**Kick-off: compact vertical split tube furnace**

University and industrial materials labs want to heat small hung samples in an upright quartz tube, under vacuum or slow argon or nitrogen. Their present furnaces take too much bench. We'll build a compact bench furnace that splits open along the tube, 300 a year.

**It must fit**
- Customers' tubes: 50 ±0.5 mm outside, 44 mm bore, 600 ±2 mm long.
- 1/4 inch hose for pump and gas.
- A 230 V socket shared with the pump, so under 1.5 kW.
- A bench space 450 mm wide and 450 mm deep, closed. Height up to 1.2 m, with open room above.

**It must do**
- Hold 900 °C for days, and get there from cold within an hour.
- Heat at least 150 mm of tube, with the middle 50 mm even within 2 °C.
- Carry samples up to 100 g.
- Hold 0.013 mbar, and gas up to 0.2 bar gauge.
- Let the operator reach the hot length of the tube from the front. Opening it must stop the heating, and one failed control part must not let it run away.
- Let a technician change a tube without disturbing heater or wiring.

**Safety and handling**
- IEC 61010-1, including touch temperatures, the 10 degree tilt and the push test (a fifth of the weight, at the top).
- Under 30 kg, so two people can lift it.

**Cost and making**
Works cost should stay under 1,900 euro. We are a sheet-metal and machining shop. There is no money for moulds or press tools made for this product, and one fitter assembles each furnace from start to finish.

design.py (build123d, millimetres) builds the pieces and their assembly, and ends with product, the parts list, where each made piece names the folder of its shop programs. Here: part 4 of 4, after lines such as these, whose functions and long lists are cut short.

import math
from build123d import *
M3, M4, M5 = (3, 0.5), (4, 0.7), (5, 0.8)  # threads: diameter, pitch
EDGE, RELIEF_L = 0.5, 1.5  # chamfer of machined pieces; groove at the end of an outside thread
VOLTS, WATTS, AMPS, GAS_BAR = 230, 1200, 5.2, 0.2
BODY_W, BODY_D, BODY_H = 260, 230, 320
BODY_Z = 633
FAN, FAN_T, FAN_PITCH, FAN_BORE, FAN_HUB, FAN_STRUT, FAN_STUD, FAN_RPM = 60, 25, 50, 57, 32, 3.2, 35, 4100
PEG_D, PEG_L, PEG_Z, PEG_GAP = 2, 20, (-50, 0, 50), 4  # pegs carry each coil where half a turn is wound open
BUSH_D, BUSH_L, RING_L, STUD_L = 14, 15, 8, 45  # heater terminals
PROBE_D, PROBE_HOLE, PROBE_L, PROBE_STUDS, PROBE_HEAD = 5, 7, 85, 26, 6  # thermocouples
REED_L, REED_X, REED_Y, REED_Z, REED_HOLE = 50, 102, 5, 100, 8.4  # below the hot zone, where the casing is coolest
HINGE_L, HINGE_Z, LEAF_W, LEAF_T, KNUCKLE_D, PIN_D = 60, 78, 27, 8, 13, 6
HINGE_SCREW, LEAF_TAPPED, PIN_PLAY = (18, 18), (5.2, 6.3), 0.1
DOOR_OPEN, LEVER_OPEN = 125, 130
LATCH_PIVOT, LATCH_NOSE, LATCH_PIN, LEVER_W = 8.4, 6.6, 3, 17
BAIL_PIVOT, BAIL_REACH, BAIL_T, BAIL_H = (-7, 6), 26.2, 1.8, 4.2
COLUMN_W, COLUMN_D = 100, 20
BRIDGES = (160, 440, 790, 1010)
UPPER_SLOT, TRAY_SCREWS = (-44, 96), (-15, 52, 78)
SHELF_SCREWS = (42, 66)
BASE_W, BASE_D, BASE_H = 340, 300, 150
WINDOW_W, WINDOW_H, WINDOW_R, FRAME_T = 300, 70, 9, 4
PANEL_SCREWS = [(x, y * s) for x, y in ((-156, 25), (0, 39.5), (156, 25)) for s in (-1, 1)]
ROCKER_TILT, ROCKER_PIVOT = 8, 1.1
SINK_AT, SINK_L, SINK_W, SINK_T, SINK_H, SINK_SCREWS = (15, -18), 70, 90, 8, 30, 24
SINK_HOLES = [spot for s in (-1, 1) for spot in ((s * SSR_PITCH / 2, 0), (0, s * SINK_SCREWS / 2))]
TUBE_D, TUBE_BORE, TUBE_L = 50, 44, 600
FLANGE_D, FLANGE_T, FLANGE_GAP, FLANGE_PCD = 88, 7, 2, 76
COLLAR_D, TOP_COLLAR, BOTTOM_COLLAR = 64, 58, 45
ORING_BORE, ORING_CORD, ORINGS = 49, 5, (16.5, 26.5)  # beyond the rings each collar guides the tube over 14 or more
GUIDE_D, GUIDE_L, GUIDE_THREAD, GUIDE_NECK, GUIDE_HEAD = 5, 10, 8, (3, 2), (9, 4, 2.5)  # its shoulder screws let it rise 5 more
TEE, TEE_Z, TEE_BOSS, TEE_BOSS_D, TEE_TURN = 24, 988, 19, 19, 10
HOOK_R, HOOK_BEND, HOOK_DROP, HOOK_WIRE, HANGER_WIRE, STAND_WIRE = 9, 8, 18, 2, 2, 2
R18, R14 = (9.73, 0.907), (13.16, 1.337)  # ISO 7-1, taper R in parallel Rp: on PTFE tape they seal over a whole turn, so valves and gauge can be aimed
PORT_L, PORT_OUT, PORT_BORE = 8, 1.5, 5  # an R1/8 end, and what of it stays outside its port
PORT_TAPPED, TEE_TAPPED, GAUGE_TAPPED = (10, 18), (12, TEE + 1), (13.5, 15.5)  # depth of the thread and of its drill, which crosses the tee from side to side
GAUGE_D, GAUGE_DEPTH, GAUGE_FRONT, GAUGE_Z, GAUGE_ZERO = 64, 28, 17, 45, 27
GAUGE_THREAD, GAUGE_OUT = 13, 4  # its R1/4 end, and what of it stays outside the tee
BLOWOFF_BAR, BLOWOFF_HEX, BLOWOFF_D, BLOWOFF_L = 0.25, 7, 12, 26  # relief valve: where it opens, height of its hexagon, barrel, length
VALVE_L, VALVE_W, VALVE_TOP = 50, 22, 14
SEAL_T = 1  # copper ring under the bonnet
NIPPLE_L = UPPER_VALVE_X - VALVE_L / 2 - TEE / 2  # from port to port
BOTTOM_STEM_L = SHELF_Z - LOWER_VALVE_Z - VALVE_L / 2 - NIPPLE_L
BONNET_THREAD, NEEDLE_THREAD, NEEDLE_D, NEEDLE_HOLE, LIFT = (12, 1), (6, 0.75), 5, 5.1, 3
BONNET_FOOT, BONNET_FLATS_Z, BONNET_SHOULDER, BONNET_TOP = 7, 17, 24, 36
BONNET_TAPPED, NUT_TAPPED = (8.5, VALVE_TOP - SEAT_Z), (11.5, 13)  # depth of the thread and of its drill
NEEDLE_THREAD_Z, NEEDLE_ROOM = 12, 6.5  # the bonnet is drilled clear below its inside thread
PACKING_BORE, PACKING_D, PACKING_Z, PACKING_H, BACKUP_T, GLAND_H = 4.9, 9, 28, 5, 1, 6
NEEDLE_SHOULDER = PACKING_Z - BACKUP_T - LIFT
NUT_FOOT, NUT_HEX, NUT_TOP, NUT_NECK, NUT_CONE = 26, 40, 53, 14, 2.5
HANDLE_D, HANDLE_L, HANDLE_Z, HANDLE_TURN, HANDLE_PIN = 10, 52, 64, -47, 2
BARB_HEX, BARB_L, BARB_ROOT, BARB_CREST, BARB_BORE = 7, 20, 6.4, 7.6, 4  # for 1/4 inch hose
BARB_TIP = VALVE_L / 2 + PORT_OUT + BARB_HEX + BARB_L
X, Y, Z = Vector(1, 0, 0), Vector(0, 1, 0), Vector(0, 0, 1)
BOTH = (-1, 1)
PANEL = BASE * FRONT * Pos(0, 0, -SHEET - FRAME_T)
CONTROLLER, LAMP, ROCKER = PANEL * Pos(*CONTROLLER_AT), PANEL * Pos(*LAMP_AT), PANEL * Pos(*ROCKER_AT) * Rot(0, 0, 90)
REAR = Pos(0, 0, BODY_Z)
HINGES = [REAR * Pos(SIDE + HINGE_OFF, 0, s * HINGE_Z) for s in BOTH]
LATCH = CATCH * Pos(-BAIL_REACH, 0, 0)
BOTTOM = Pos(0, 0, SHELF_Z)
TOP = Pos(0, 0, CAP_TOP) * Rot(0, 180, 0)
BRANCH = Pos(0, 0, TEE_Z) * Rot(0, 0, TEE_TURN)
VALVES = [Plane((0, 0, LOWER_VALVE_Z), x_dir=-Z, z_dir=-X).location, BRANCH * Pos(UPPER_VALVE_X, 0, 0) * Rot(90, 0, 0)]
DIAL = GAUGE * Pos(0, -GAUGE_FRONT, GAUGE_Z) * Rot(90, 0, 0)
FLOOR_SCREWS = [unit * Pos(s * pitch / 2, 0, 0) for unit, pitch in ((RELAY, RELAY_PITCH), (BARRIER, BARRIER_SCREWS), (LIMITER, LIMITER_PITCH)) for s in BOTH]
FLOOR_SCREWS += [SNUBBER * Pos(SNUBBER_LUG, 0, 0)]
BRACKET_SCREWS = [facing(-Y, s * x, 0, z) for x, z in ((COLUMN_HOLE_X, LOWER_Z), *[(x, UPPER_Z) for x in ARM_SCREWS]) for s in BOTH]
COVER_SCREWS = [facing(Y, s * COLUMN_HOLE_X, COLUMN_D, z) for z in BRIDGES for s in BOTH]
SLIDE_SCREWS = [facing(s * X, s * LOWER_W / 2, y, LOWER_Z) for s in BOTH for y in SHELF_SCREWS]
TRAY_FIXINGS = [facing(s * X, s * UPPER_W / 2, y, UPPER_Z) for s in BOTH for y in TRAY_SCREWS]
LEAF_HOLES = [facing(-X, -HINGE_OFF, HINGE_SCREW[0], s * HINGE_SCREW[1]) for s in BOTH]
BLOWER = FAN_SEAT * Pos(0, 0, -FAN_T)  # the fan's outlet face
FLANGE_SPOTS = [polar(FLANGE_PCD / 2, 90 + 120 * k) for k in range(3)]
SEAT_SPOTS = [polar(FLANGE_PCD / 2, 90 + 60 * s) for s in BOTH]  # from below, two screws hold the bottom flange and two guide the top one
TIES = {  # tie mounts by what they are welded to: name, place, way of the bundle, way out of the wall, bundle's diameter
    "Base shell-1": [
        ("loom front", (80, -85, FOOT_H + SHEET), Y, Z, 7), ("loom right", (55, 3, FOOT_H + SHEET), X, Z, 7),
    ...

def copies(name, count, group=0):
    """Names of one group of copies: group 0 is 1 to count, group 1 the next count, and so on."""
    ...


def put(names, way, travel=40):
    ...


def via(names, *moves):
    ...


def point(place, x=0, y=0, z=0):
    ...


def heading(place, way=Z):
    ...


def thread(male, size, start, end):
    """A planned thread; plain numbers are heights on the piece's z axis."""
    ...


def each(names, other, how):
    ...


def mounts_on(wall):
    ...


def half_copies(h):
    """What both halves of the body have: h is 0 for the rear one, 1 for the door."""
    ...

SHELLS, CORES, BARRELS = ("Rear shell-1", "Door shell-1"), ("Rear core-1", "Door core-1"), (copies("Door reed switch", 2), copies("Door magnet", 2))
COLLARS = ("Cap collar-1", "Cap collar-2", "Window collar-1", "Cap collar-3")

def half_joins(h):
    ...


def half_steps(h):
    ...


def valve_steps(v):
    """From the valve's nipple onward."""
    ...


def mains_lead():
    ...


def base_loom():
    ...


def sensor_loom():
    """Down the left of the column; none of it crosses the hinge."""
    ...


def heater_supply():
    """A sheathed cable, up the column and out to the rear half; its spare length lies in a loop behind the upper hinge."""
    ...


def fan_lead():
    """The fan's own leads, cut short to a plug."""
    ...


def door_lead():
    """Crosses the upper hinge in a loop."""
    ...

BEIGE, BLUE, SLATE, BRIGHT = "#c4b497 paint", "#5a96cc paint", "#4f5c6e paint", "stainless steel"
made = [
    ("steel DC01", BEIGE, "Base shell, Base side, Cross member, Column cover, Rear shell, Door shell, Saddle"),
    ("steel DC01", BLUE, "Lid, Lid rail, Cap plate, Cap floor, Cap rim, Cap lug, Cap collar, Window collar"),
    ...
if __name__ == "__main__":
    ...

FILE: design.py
    threads = {
        "Window frame": [thread(False, M3, (*spot, 0), (*spot, FRAME_T)) for spot in PANEL_SCREWS],
        "Top collar": [thread(False, size, (*spot, FLANGE_T + FLANGE_GAP), (*spot, 2 * FLANGE_T + FLANGE_GAP))
                       for size, spots in ((M5, FLANGE_SPOTS), (M4, SEAT_SPOTS)) for spot in spots],
        "Guide screw": [thread(True, M4, -GUIDE_NECK[1], -GUIDE_THREAD)],
        "Bottom cap": [thread(False, M5, (*spot, FLANGE_T), (*spot, 0)) for spot in FLANGE_SPOTS + SEAT_SPOTS],
        "Bottom stem": [thread(False, R18, -BOTTOM_STEM_L, PORT_TAPPED[0] - BOTTOM_STEM_L)],
        "Tee": [
            thread(False, R14, TEE_BOSS, TEE_BOSS - GAUGE_TAPPED[0]), thread(False, R18, X * TEE / 2, X * (TEE / 2 - TEE_TAPPED[0])),
            thread(False, R18, -X * TEE / 2, X * (PORT_TAPPED[0] - TEE / 2)),
        ],
        "Nipple": [thread(True, R18, *[s * (NIPPLE_L / 2 - PORT_OUT + z) for z in (0, PORT_L)]) for s in BOTH],
        "Valve body": [
            thread(False, BONNET_THREAD, VALVE_TOP, VALVE_TOP - BONNET_TAPPED[0]),
            *[thread(False, R18, X * s * VALVE_L / 2, X * s * (VALVE_L / 2 - PORT_TAPPED[0])) for s in BOTH],
        ],
        "Valve bonnet": [
            thread(True, BONNET_THREAD, VALVE_TOP + SEAL_T - RELIEF_L, BONNET_FOOT),
            thread(True, BONNET_THREAD, BONNET_SHOULDER + RELIEF_L, BONNET_TOP),
            thread(False, NEEDLE_THREAD, NEEDLE_THREAD_Z, PACKING_Z - BACKUP_T),
        ],
        "Valve needle": [thread(True, NEEDLE_THREAD, NEEDLE_THREAD_Z, NEEDLE_SHOULDER)],
        "Packing nut": [thread(False, BONNET_THREAD, NUT_FOOT, NUT_FOOT + NUT_TAPPED[0])],
        "Hose barb": [thread(True, R18, 0, -PORT_L)],
        "Relief valve": [thread(True, R18, 0, -PORT_L)],
        "Hinge leaf": [thread(False, M4, point(hole), point(hole, z=-LEAF_TAPPED[0])) for hole in LEAF_HOLES],
        "Heat sink": [thread(False, M4, (*spot, 0), (*spot, SINK_T)) for spot in SINK_HOLES],
        "Gauge stem": [thread(True, R14, 0, -GAUGE_THREAD)],
        "Lamp body": [thread(True, (16, 1), 0, -24)],
        "Lamp nut": [thread(False, (16, 1), 0, 4)],
        "Door reed switch": [thread(True, (8, 1), 0, -REED_L)],
        "Door magnet": [thread(True, (8, 1), 0, -REED_L)],
    }
    standard = {
        "ISO7380 M3x5": "Panel screw",
        "ISO7380 M3x6": "Strip screw, Wall screw, Cutout screw",
        "ISO7380 M4x6": "Cover screw, Ear screw, Hinge screw, Catch screw",
        "ISO7380 M4x8": "Lid screw, Sink screw, Floor screw, Cap screw, Hatch screw",
        "ISO7380 M4x10": "Relay screw, Clip screw, Latch screw",
        "ISO7380 M5x10": "Foot screw, Bracket screw, Slot screw, Seat screw",
        "ISO7380 M6x12": "Mount screw",
        "ISO4762 M5x20": "Flange screw",
        "ISO4762 M6x16": "Column bolt",
        "ISO7089 M4": "Tail washer, Latch washer",
        "ISO7089 M5": "Bracket washer, Slot washer, Flange washer, Seat washer",
        "ISO4032 M3": "Probe nut",
        "ISO4032 M4": "Earth nut, Clip nut, Bush nut, Ring nut, Lug nut, Tail nut, Fan nut",
        "ISO10511 M4": "Latch nut",
        "ISO4035 M8x1": "Barrel nut",
        "CLINCH M3": "Strip nut, Wall nut, Cutout nut",  # of the hardened kind (17-4PH), which clinches in stainless sheet too
        "CLINCH M4": "Lid nut, Floor nut, Cap nut, Ear nut, Catch nut, Hatch nut",
        "CLINCH M5": "Foot nut, Bracket nut, Slot nut, Tray nut",
        "CLINCH M6": "Column nut, Mount nut, Anchor nut",
        "STUD M3x12": "Probe stud",
        "STUD M4x12": "Earth stud",
        f"STUD M4x{FAN_STUD}": "Fan stud",
        f"ROD M4x{STUD_L}": "Terminal stud",
    }
    units = {  # what is bought: its pieces with material, finish and grams
        f"ORING {ORING_BORE}x{ORING_CORD}": [("O-ring", "silicone", "#b5382a rubber", 2.5)],
        "programmable temperature controller 96 x 48, 230 V 5 W, type K input, 12 V output for SSR, alarm relay": [
            ("Controller case", "ABS V0", "#b9b7ae plastic", 190), ("Controller display", "acrylic", "#3a1214 plastic", 1),
            ("Controller digits", "acrylic", "red, lit", 0.3), ("Controller clamp", "ABS V0", "grey plastic", 6)],
        "indicator lamp 16 mm, bezel 22, LED 230 V, red": [
            ("Lamp body", "PA6", "#4a1416 plastic", 6), ("Lamp lens", "PC", "red plastic", 1), ("Lamp nut", "PA6", "black plastic", 1)],
        "mains rocker switch with lamp, 2-pole, 16 A, 230 V, snap-in": [("Rocker housing", "PA6", "black plastic", 11.2), ("Rocker", "PC", "red plastic", 3.8)],
        "IEC appliance inlet C14, 10 A, with fuse, snap-in, 1.5 mm panel": [("Mains inlet", "PA6", "black plastic", 17)],
        "solid state relay 25 A, 24 to 380 V AC, control 3 to 32 V DC": [("Solid state relay", "PBT-GF30 V0", "white plastic", 103)],
        "power relay 2-pole 25 A, coil 230 V AC, flange mount, 6.3 mm tabs": [("Safety relay", "PBT-GF30 V0", "black plastic", 90)],
        "barrier terminal strip 6-way 25 A 600 V": [("Terminal strip", "bakelite", "black plastic", 70)],
        "heat sink for one solid state relay, 90 x 70 x 30, tapped M4, 3 K/W": [("Heat sink", "aluminium 6063-T6", "aluminium", 185)],
        "temperature limiter, type K input, set to 1150 C, stays tripped until the supply is switched off, 230 V 3 W, contact 8 A": [("Limiter", "PBT-GF30 V0", "grey plastic", 110)],
        "RC snubber 47 nF and 1 kohm, 250 V AC, with leads and fixing lug": [("Snubber", "PBT-GF30 V0", "grey plastic", 10)],
        f"thermocouple type K, alumina sheath {PROBE_D} x {PROBE_L}, ceramic terminal head, 1200 C": [("Thermocouple", "ceramic Al2O3", "#bdb9b0 ceramic", 25)],
        f"alumina rod {PEG_D} x {PEG_L}, 99.7%, 1700 C": [("Coil peg", "ceramic Al2O3", "white ceramic", 0.25)],
        "steatite lead-through bush for an M4 stud, male, 14 x 15": [("Terminal bush", "ceramic steatite", "white ceramic", 6.3)],
        "steatite lead-through bush for an M4 stud, female, 14 x 8": [("Terminal ring", "ceramic steatite", "white ceramic", 2.2)],
        "bimetal disc thermostat, 80 C, opens when hot, manual reset, flat tabs, 10 A": [("Cutout", "bakelite", "black plastic", 6.1)],
        "mains axial fan 60 x 60 x 25 with EC motor, 230 V 4.4 W, 30 m3/h": [("Fan frame", "PBT-GF30 V0", "black plastic", 42), ("Fan rotor", "PBT-GF30 V0", "dark grey plastic", 23)],
        "reed switch M8 x 50, stainless, normally open, 230 V 0.5 A, 180 C": [("Door reed switch", "stainless steel 304", BRIGHT, 12)],
        "SmCo actuating magnet M8 x 50, stainless case": [("Door magnet", "SmCo", BRIGHT, 18)],
        "loose-pin cabinet hinge 60 x 54, cast stainless, tapped M4 from behind, opens 125 degrees, 40 kg a pair": [
            ("Hinge leaf", "stainless steel 304", BRIGHT, 109), ("Hinge pin", "stainless steel 304", BRIGHT, 14)],
        "hexagon nipple R1/8, stainless": [("Nipple", "stainless steel 316", BRIGHT, 13)],
        "hose barb fitting R1/8, hose 1/4 inch, straight, stainless": [("Hose barb", "stainless steel 316", BRIGHT, 16)],
        f"relief valve R1/8, stainless, FKM seat, opens at {BLOWOFF_BAR} bar, tight under vacuum": [("Relief valve", "stainless steel 316", BRIGHT, 28)],
        "toggle latch 75 x 25, strip bail, stainless, 750 N": [
            ("Latch base", "stainless steel 304", BRIGHT, 9), ("Latch lever", "stainless steel 304", BRIGHT, 12), ("Latch bail", "stainless steel 304", BRIGHT, 5)],
        "catch plate for toggle latch 75, 25 wide, 1000 N": [("Catch plate", "stainless steel 304", BRIGHT, 4.6)],

        "compound pressure gauge 63, -1 to 1.5 bar, R1/4 below": [
            ("Gauge stem", "brass", "brass", 38), ("Gauge case", "stainless steel 304", "chrome", 85), ("Gauge dial", "aluminium", "white paint", 3.5),
            ("Gauge gasket", "rubber NBR", "black rubber", 0.2), ("Gauge window", "glass", "clear", 10), ("Gauge pointer", "aluminium", "black paint", 0.3)],
        f"shoulder screw {GUIDE_D} x {GUIDE_L}, M4, 12.9": [("Guide screw", "alloy steel 12.9", "blackened steel", 4)],
        f"stainless coiled spring pin ISO 8750, {HANDLE_PIN} x {HANDLE_D}": [("Handle pin", "stainless spring steel 301", BRIGHT, 0.2)],
        "toothed lock washer DIN 6798 A for M3": [(f"{name} washer", "stainless spring steel 301", BRIGHT, 0.06) for name in ("Panel", "Wall")],
        "toothed lock washer DIN 6798 A for M4": [
            (f"{name} washer", "stainless spring steel 301", BRIGHT, 0.15) for name in ("Earth", "Lug", "Lid", "Cover", "Cap", "Hinge", "Fan", "Hatch", "Sink")],
        "toothed lock washer DIN 6798 A for M6": [("Column washer", "stainless spring steel 301", BRIGHT, 0.35)],
        "copper sealing ring DIN 7603 A 12 x 15.5 x 1": [("Bonnet ring", "copper", "copper", 0.6)],
        "tapered rubber foot, 25 across, 20 high, for an M5 screw": [("Foot", "rubber", "black rubber", 9.5)],  # the screw bears on a moulded-in steel washer
        "silicone grommet for a 20 mm hole, 20 x 15, 1.5 mm panel": [("Grommet", "silicone", "black rubber", 1.5)],
        "split silicone grommet for a 16 mm hole, 16 x 11, 1.5 mm panel": [("Split grommet", "silicone", "black rubber", 1.5)],
        "silicone grommet for an 8 mm hole, 8 x 5, 1.5 mm panel": [("Sensor grommet", "silicone", "black rubber", 0.5)],
        "closed silicone grommet for a 12 mm hole, diaphragm 8 x 1, 1.5 mm panel": [("Reset boot", "silicone", "#dcd8c8 rubber", 0.8)],
        "strain relief bushing, hole 15.9 x 14.3, round cord 8.8": [("Lead bush", "PA6", "#dcd8c8 plastic", 3)],
        "strain relief bushing, hole 12.7 x 11.4, round cord 7": [("Supply bush", "PA6", "#dcd8c8 plastic", 1.2)],
        "nylon cable clamp 7 mm, for an M4 screw": [("Cable clip", "PA6", "black plastic", 0.6)],
        "weld-on steel cable tie mount 24 x 6": [("Tie mount", "steel DC01", BEIGE, 1.1)],
    }
    pieces = {name: {"folder": name.lower().replace(" ", "_"), "material": material, "finish": finish} for material, finish, names in made for name in names.split(", ")}
    pieces |= {name: {"bought": size, "finish": BRIGHT} for size, names in standard.items() for name in names.split(", ")}
    pieces |= {name: {"bought": unit, "material": material, "finish": finish, "grams": grams} for unit, parts in units.items() for name, material, finish, grams in parts}
    for name, listed in threads.items():
        pieces[name]["threads"] = listed
    pieces["Lid screw"]["finish"] = "blackened steel"

    panel_out = heading(PANEL)
    gauge = ["Gauge stem-1", "Gauge case-1", "Gauge dial-1", "Gauge gasket-1", "Gauge window-1", "Gauge pointer-1"]
    valve_names, valve_turn = ("lower valve", "upper valve"), 360 * LIFT / NEEDLE_THREAD[1]
    eased, unlatched = [{"latch lever": 110, "latch bail": bail} for bail in (93, 150)]

    product = {
        "name": "Compact vertical split tube furnace",
        "yearly": 300,
        "pieces": pieces,
        "bodies": {
            "frame": ["Base shell-1"],
            "door": ["Door shell-1", "Door core-1", *COLLARS[2:], *BARRELS[1], "Latch base-1", *half_copies(1),
                     *[c for name in ("Latch screw", "Latch washer", "Latch nut", "Hinge pin") for c in copies(name, 2)], *mounts_on("Door shell-1")],
            "latch lever": ["Latch lever-1"],
            "latch bail": ["Latch bail-1"],
            **{name: [f"{piece}-{v + 1}" for piece in ("Valve needle", "Valve handle", "Handle pin")] for v, name in enumerate(valve_names)},
            "fan": ["Fan rotor-1"],
            "rocker": ["Rocker-1"],
            "pointer": ["Gauge pointer-1"],
        },
        "joins": [  # tie mounts are spot welded; the other welds are TIG, dressed flush where they show or lie under a cover
            *each([*copies("Base side", 2), "Doubler-1", "Window frame-1"], "Base shell-1", "weld"),
            *[join for side in copies("Base side", 2) for join in each(copies("Cross member", 2), side, "weld")],
            ["Cross member-1", "Doubler-1", "weld"],
            *each(copies("Lid rail", 2), "Lid-1", "weld"),
            *each([*copies("Foot nut", 4), *copies("Anchor nut", 2), *copies("Floor nut", len(FLOOR_SCREWS)), "Earth stud-1"], "Base shell-1", "press"),
            *each(copies("Lid nut", 2), "Cross member-1", "press"),
            *each(copies("Lid nut", 2, 1), "Cross member-2", "press"),
            *each(copies("Column nut", 4), "Doubler-1", "press"),
            *each(["Mains inlet-1", "Grommet-1"], "Base shell-1", "snap"),
            ["Rocker housing-1", "Control panel-1", "snap"],
            *each(["Column top-1", "Column heel-1", *copies("Column bridge", len(BRIDGES)), *copies("Body bar", 2)], "Column-1", "weld"),
            *each(copies("Bracket nut", len(BRACKET_SCREWS)), "Column-1", "press"),
            *each(copies("Slot nut", len(SLIDE_SCREWS)), "Shelf-1", "press"),
            *each(copies("Tray nut", len(TRAY_FIXINGS)), "Tray-1", "press"),
            ["Split grommet-1", "Column cover-1", "snap"],
            *[join for wall in TIES for join in each(mounts_on(wall), wall, "weld")],
            *each(["Supply bush-1", "Sensor grommet-1", "Reset boot-1"], "Rear shell-1", "snap"),
            *each(copies("Mount nut", 4) + copies("Catch nut", 2) + copies("Hatch nut", 4) + copies("Probe stud", 4), "Rear shell-1", "press"),
            *each(copies("Fan stud", 4), "Fan plate-1", "press"),
            *each(copies("Wall nut", 4) + copies("Cutout nut", 2), "Cutout bracket-1", "press"),
            *half_joins(0),
            *half_joins(1),
            ["Bottom stem-1", "Bottom cap-1", "weld"],
            *each(["Top stem-1", "Hook-1"], "Top cap-1", "weld"),
            ["Tee-1", "Top stem-1", "weld"],
            ["Plug stand-1", "Bottom cap-1", "rests"],
            ["Tube plug-1", "Plug stand-1", "rests"],
            ["Plug hanger-1", "Hook-1", "linked"],  # an open hook that its weight keeps on
            ["Tube plug-2", "Plug hanger-1", "rests"],
            *[[f"Handle pin-{n}", f"Valve {piece}-{n}", "press"] for n in (1, 2) for piece in ("handle", "needle")],
        ],
        "joints": [
            {"name": "door", "type": "hinge", "on": "frame", "moves": "door", "at": point(HINGES[1]), "axis": Z, "range": [0, DOOR_OPEN], "after": unlatched, "holds_by": "hand"},
            {"name": "latch lever", "type": "hinge", "on": "door", "moves": "latch lever", "at": point(REAR * LATCH, z=LATCH_PIVOT), "axis": heading(LATCH, Y),
             "range": [0, LEVER_OPEN], "holds_by": "hand"},  # free when open; shut, the bail's pull holds it past dead centre
            {"name": "latch bail", "type": "hinge", "on": "latch lever", "moves": "latch bail", "at": point(REAR * LATCH, BAIL_PIVOT[0], 0, BAIL_PIVOT[1]),
             "axis": heading(LATCH, -Y), "range": [0, 150], "slack": True},
            *[{"name": name, "type": "screw", "on": "frame", "moves": name, "at": point(VALVES[v], z=VALVE_TOP), "axis": heading(VALVES[v]), "pitch": NEEDLE_THREAD[1],
               "range": [0, valve_turn], "holds_by": [f"Valve packing-{v + 1}", f"Valve needle-{v + 1}"]} for v, name in enumerate(valve_names)],
            {"name": "fan", "type": "hinge", "on": "frame", "moves": "fan", "at": point(REAR * BLOWER, z=FAN_STRUT), "axis": heading(BLOWER)},
            {"name": "rocker", "type": "hinge", "on": "frame", "moves": "rocker", "at": point(ROCKER, z=ROCKER_PIVOT), "axis": heading(ROCKER, Y),
             "range": [-2 * ROCKER_TILT, 0], "holds_by": ["Rocker housing-1", "Rocker-1"]},
            {"name": "pointer", "type": "hinge", "on": "frame", "moves": "pointer", "at": point(DIAL, z=-4), "axis": Y, "range": [GAUGE_ZERO - 135, GAUGE_ZERO + 135], "holds_by": "load"},
        ],
        "drives": [{"joint": "fan", "by": ["Fan frame-1", "Fan rotor-1"], "rated": 0.003, "peak": 0.004, "speed": 6 * FAN_RPM, "brake": False}],
        "stops": [
            {"joint": "door", "at": 0, "between": ["Door core-1", "Rear core-1"]},
            {"joint": "door", "at": DOOR_OPEN, "between": ["Hinge leaf-4", "Hinge leaf-2"]},
            {"joint": "latch lever", "at": LEVER_OPEN, "between": ["Latch lever-1", "Latch base-1"]},
            *[{"joint": name, "at": at, "between": [f"Valve needle-{v + 1}", f"{piece}-{v + 1}"]}
              for v, name in enumerate(valve_names) for at, piece in ((0, "Valve body"), (valve_turn, "Backup washer"))],
        ],
        # Supply: 230 V AC, 5.3 A, through the inlet's fuse (5 x 20, F 8 A) and the two-pole rocker switch (Mains lead).
        # Heater: two halves of 22 ohms in series, 5.2 A, behind the two-pole safety relay and the solid state relay (Base loom, Heater supply, Door lead).
        # Controller: 230 V, 5 W (Base loom); it reads the first thermocouple and fires the solid state relay with 12 V, through the second reed (Sensor loom).
        # Limiter: 230 V, 3 W (Base loom); it reads the second thermocouple, opens at 1150 C or on a broken probe, and stays open until the rocker is switched off.
        # Interlock: the controller's alarm contact, the limiter, the first reed and the cut-out lie in series with the safety relay's coil, the snubber across it.
        # Both contacts are held shut while all is well; the cut-out opens when the casing overheats, as with a dead fan, and is reset through the boot in the right wall.
        # Fan: 230 V, 4.4 W, whenever the rocker is on, through a plug behind its hatch (Base loom, Heater supply, Fan lead).
        # Lamp: across the heater (Base loom). Earth: inlet to the studs of base, rear half and door,
        # and on through screws and toothed washers to lid, panel, column, cover, caps, hinges, fan plate, heat sink and cut-out bracket.
        "harnesses": [mains_lead(), base_loom(), heater_supply(), fan_lead(), door_lead(), sensor_loom()],
        "tools": [{"on": "Hook-1", "at": [0, 0, BODY_Z], "payload_kg": 0.1}],  # the sample on its wire, in the middle of the hot zone
        "order": [
            {"put": ["Base shell-1"]},
            put(copies("Foot nut", 4) + copies("Anchor nut", 2), Z, 10),
            put([*copies("Floor nut", len(FLOOR_SCREWS)), "Earth stud-1"], -Z, 15),
            via("Window frame-1", -3 * panel_out, BASE_W * X),
            {"group": "doubler", "steps": [{"put": ["Doubler-1"]}, put(copies("Column nut", 4), -Y)]},
            via("@doubler", -60 * Y, BASE_H * Z),
            put("Base side-1", -X),
            {"group": "right side", "steps": [{"put": ["Base side-2"]}, put(mounts_on("Base side-2"), -X)]},
            put("@right side", X),
            put(mounts_on("Base shell-1"), Z, BASE_H),
            *[step for k in (0, 1) for step in (
                {"group": f"member {k + 1}", "steps": [{"put": [f"Cross member-{k + 1}"]}, put(copies("Lid nut", 2, k), -Z)]}, put(f"@member {k + 1}", Z))],
            put(copies("Foot", 4), -Z),
            put(copies("Foot screw", 4), -Z),
            via("Control panel-1", -6 * panel_out, -15 * Z, 100 * Y, BASE_H * Z),
            *[via(copies(name, len(PANEL_SCREWS)), -30 * panel_out, 80 * Y, BASE_H * Z) for name in ("Panel washer", "Panel screw")],
            put(["Controller case-1", "Controller display-1", "Controller digits-1"], panel_out, 100),
            via("Controller clamp-1", -85 * panel_out, 30 * Y, BASE_H * Z),
            put(["Lamp body-1", "Lamp lens-1"], panel_out, 50),
            via("Lamp nut-1", -40 * panel_out, 70 * Y, BASE_H * Z),
            put(["Rocker housing-1", "Rocker-1"], panel_out),
            put(["Mains inlet-1", "Grommet-1"], Y),
            put(["Heat sink-1", "Safety relay-1", "Terminal strip-1"], Z, BASE_H),
            via(["Limiter-1", "Snubber-1"], 20 * Z, -60 * Y, BASE_H * Z),
            put(copies("Sink washer", 2), -Z, 15),
            put(copies("Sink screw", 2), -Z, 15),
            put("Solid state relay-1", Z, BASE_H),
            put([*copies("Relay screw", 2), *copies("Floor screw", len(FLOOR_SCREWS)), "Earth nut-1"], Z),
            put("Earth washer-1", Z),
            put("Earth nut-2", Z),
            {"group": "column", "steps": [
                {"put": ["Column-1"]}, put(copies("Bracket nut", len(BRACKET_SCREWS)) + mounts_on("Column-1"), Y),
                put(["Column top-1", "Column heel-1", *copies("Column bridge", len(BRIDGES))], Y), put(copies("Body bar", 2), -Y),
                put(copies("Foot", 2, 2), -Z), put(copies("Foot screw", 2, 2), -Z)]},
            put("@column", Y),
            put(copies("Column washer", 4), Y),
            put(copies("Column bolt", 4), Y),
            put("Clip screw-1", -Y),
            put("Cable clip-1", Y),
            put("Clip nut-1", Y),
            put(["Lower bracket-1", *copies("Upper arm", 2)], -Y),
            *[put(copies(name, len(BRACKET_SCREWS)), -Y) for name in ("Bracket washer", "Bracket screw")],
            {"group": "shelf", "steps": [{"put": ["Shelf-1"]}, *[put(copies("Slot nut", len(SHELF_SCREWS), k), -s * X) for k, s in enumerate(BOTH)]]},
            put("@shelf", -Y, 60),
            {"group": "tray", "steps": [{"put": ["Tray-1"]}, *[put(copies("Tray nut", len(TRAY_SCREWS), k), -s * X) for k, s in enumerate(BOTH)]]},
            put("@tray", -Y, 150),
            *[put([f"Slot {piece}-{n}" for n, place in enumerate(SLIDE_SCREWS + TRAY_FIXINGS, 1) if s * point(place).X > 0], s * X) for s in BOTH for piece in ("washer", "screw")],
            {"group": "body", "steps": [  # the halves are wired as they lie side by side
                *half_steps(0), {"group": "door", "steps": half_steps(1)}, put("@door", -Y), put(copies("Hinge pin", 2), Z, HINGE_L + 5),
                put("Catch plate-1", -X) | {"aside": {"Latch bail-1": -BAIL_REACH * (X + 2 * Y)}},  # the bail is swung up on its pivots
                put(copies("Catch screw", 2), -X)]},
            put("@body", -Y, 200),
            put(copies("Mount screw", 4), Y),
            put(copies("Thermocouple", 2), Y, PROBE_L + COLUMN_D),
            put(copies("Probe nut", 4), Y),
            {"group": "fan unit", "steps": [
                {"put": ["Fan plate-1"]}, put(copies("Fan stud", 4), Y), put(["Fan frame-1", "Fan rotor-1"], -Y), put(copies("Fan washer", 4), -Y), put(copies("Fan nut", 4), -Y)]},
            put("@fan unit", Y, 60),
            put(copies("Hatch washer", 4), Y),
            put(copies("Hatch screw", 4), Y),
            via("Column cover-1", 3 * Y, -COLUMN_W * X),  # offered from the left, so that its notch takes the supply lead
            put("Split grommet-1", Y),
            put(copies("Cover washer", len(COVER_SCREWS)), Y),
            put(copies("Cover screw", len(COVER_SCREWS)), Y),
            {"group": "lid", "steps": [{"put": ["Lid-1"]}, put(copies("Lid rail", 2), -Z)]},
            put("@lid", Z),
            put(copies("Lid washer", 4), Z),
            put(copies("Lid screw", 4), Z),
            {"group": "bottom flange", "steps": [
                {"put": ["Bottom cap-1"]}, put("Bottom stem-1", -Z), *valve_steps(0),
                *[put(name, Z) for name in ("Tube pad-1", "O-ring-1", "Seal spacer-1", "O-ring-2", "Bottom collar-1")]]},
            put("@bottom flange", -Y, 120),
            *[put(copies(name, 2), -Z, 20) for name in ("Seat washer", "Seat screw")],
            put("Plug stand-1", Z, TUBE_L + 20),
            put("Quartz tube-1", Z, TUBE_L + 20),
            put("Tube plug-1", Z, TUBE_L),
            *[via(f"Flange {piece}-{k + 1}", 60 * Z, math.copysign(BODY_W, x) * X) for k, (x, _) in enumerate(FLANGE_SPOTS) for piece in ("washer", "screw")],
            *[put(name, Z, 70) for name in ("Top collar-1", "O-ring-4", "Seal spacer-2", "O-ring-3", "Tube pad-2")],
            *[via(f"Guide screw-{k}", -50 * Z, math.copysign(BODY_W, x) * X) for k, (x, _) in enumerate(SEAT_SPOTS, 1)],
            {"group": "top flange", "steps": [
                {"put": ["Top cap-1"]}, put("Top stem-1", Z), put("Tee-1", Z), put("Hook-1", -Z),
                *valve_steps(1), put("Relief valve-1", heading(BRANCH, -X)), put(gauge, Z),
                {"group": "hung plug", "steps": [{"put": ["Plug hanger-1"]}, put("Tube plug-2", Z, 200)]}, via("@hung plug", 12 * Z, 8 * Y, -2 * HOOK_DROP * Z)]},
            put("@top flange", Z, 230),
            put(copies("Flange washer", 3, 1), Z, 20),
            put(copies("Flange screw", 3, 1), Z, 20),  # they draw the collar up off the tray, so that their force never passes through the tube
        ],
        "show": [
            {"move": {"rocker": -2 * ROCKER_TILT}, "seconds": 0.2},
            {"move": eased, "seconds": 0.4},
            {"move": unlatched, "seconds": 0.2},
            {"move": {"door": 120}, "seconds": 1.4},
            {"move": {"door": 0}, "seconds": 1.2},
            {"move": eased, "seconds": 0.2},
            {"move": {"latch lever": 0, "latch bail": 0}, "seconds": 0.4},
            {"move": {"upper valve": 720, "pointer": GAUGE_ZERO - 135}, "seconds": 0.8},
            {"move": {"lower valve": 720, "pointer": 0}, "seconds": 0.8},
            {"move": {"rocker": 0}, "seconds": 0.2},
            {"light": True, "move": {"fan": 1440}, "seconds": 0.8, "steady": True},
        ],
        "spec": {
            "size": [BASE_W, None, None],
            "grams": 25000,
            "volts": VOLTS,
            "watts": WATTS,
            "range_c": [20, 1100],
            "hot": {name: 1150 for name in copies("Heating coil", 2)} | {name: 400 for name in copies("Element tail", 4)} | {"Plug hanger-1": 900, "Plug stand-1": 400},
            "mates": [
                ["Bottom collar-1", "quick coupling 50", point(BOTTOM, z=BOTTOM_COLLAR), Z],
                ["Top collar-1", "quick coupling 50", point(TOP, z=TOP_COLLAR), -Z],
                ["Quartz tube-1", "tube 50"],
                *[[f"Hose barb-{n}", "hose barb 1/4 inch", point(valve, BARB_TIP), heading(valve, X)] for n, valve in enumerate(VALVES, 1)],
            ],
            "vacuum": ["Quartz tube-1", "Top cap-1", "Bottom cap-1"],
            "mbar": 0.013,
            "bar": GAS_BAR,
            "loads": [{"in": "Quartz tube-1", "bar": BLOWOFF_BAR}, *[{"joint": name, "newton_metres": 0.3} for name in valve_names]],
            "wetted": ["Quartz tube-1", "Top cap-1", "Bottom cap-1", "Top stem-1", "Bottom stem-1", "Tee-1", "Relief valve-1", *copies("Nipple", 2), *copies("O-ring", 4),
                       "Hook-1", "Plug hanger-1", "Plug stand-1", "Gauge stem-1", *copies("Bonnet ring", 2),
                       *[c for name in ("Valve body", "Valve bonnet", "Backup washer", "Valve needle", "Valve packing", "Hose barb", "Tube plug", "Tube pad") for c in copies(name, 2)]],
            "meets": ["Ar", "N2", "air"],
            "flows": [{"of": "argon", "bar": GAS_BAR, "bore": 2, **{end: point(valve, BARB_TIP - BARB_BORE) for end, valve in zip(("in", "out"), VALVES)},
                       "open": {name: valve_turn for name in valve_names}, "shut": {name: 0 for name in valve_names}}],
        },
    }
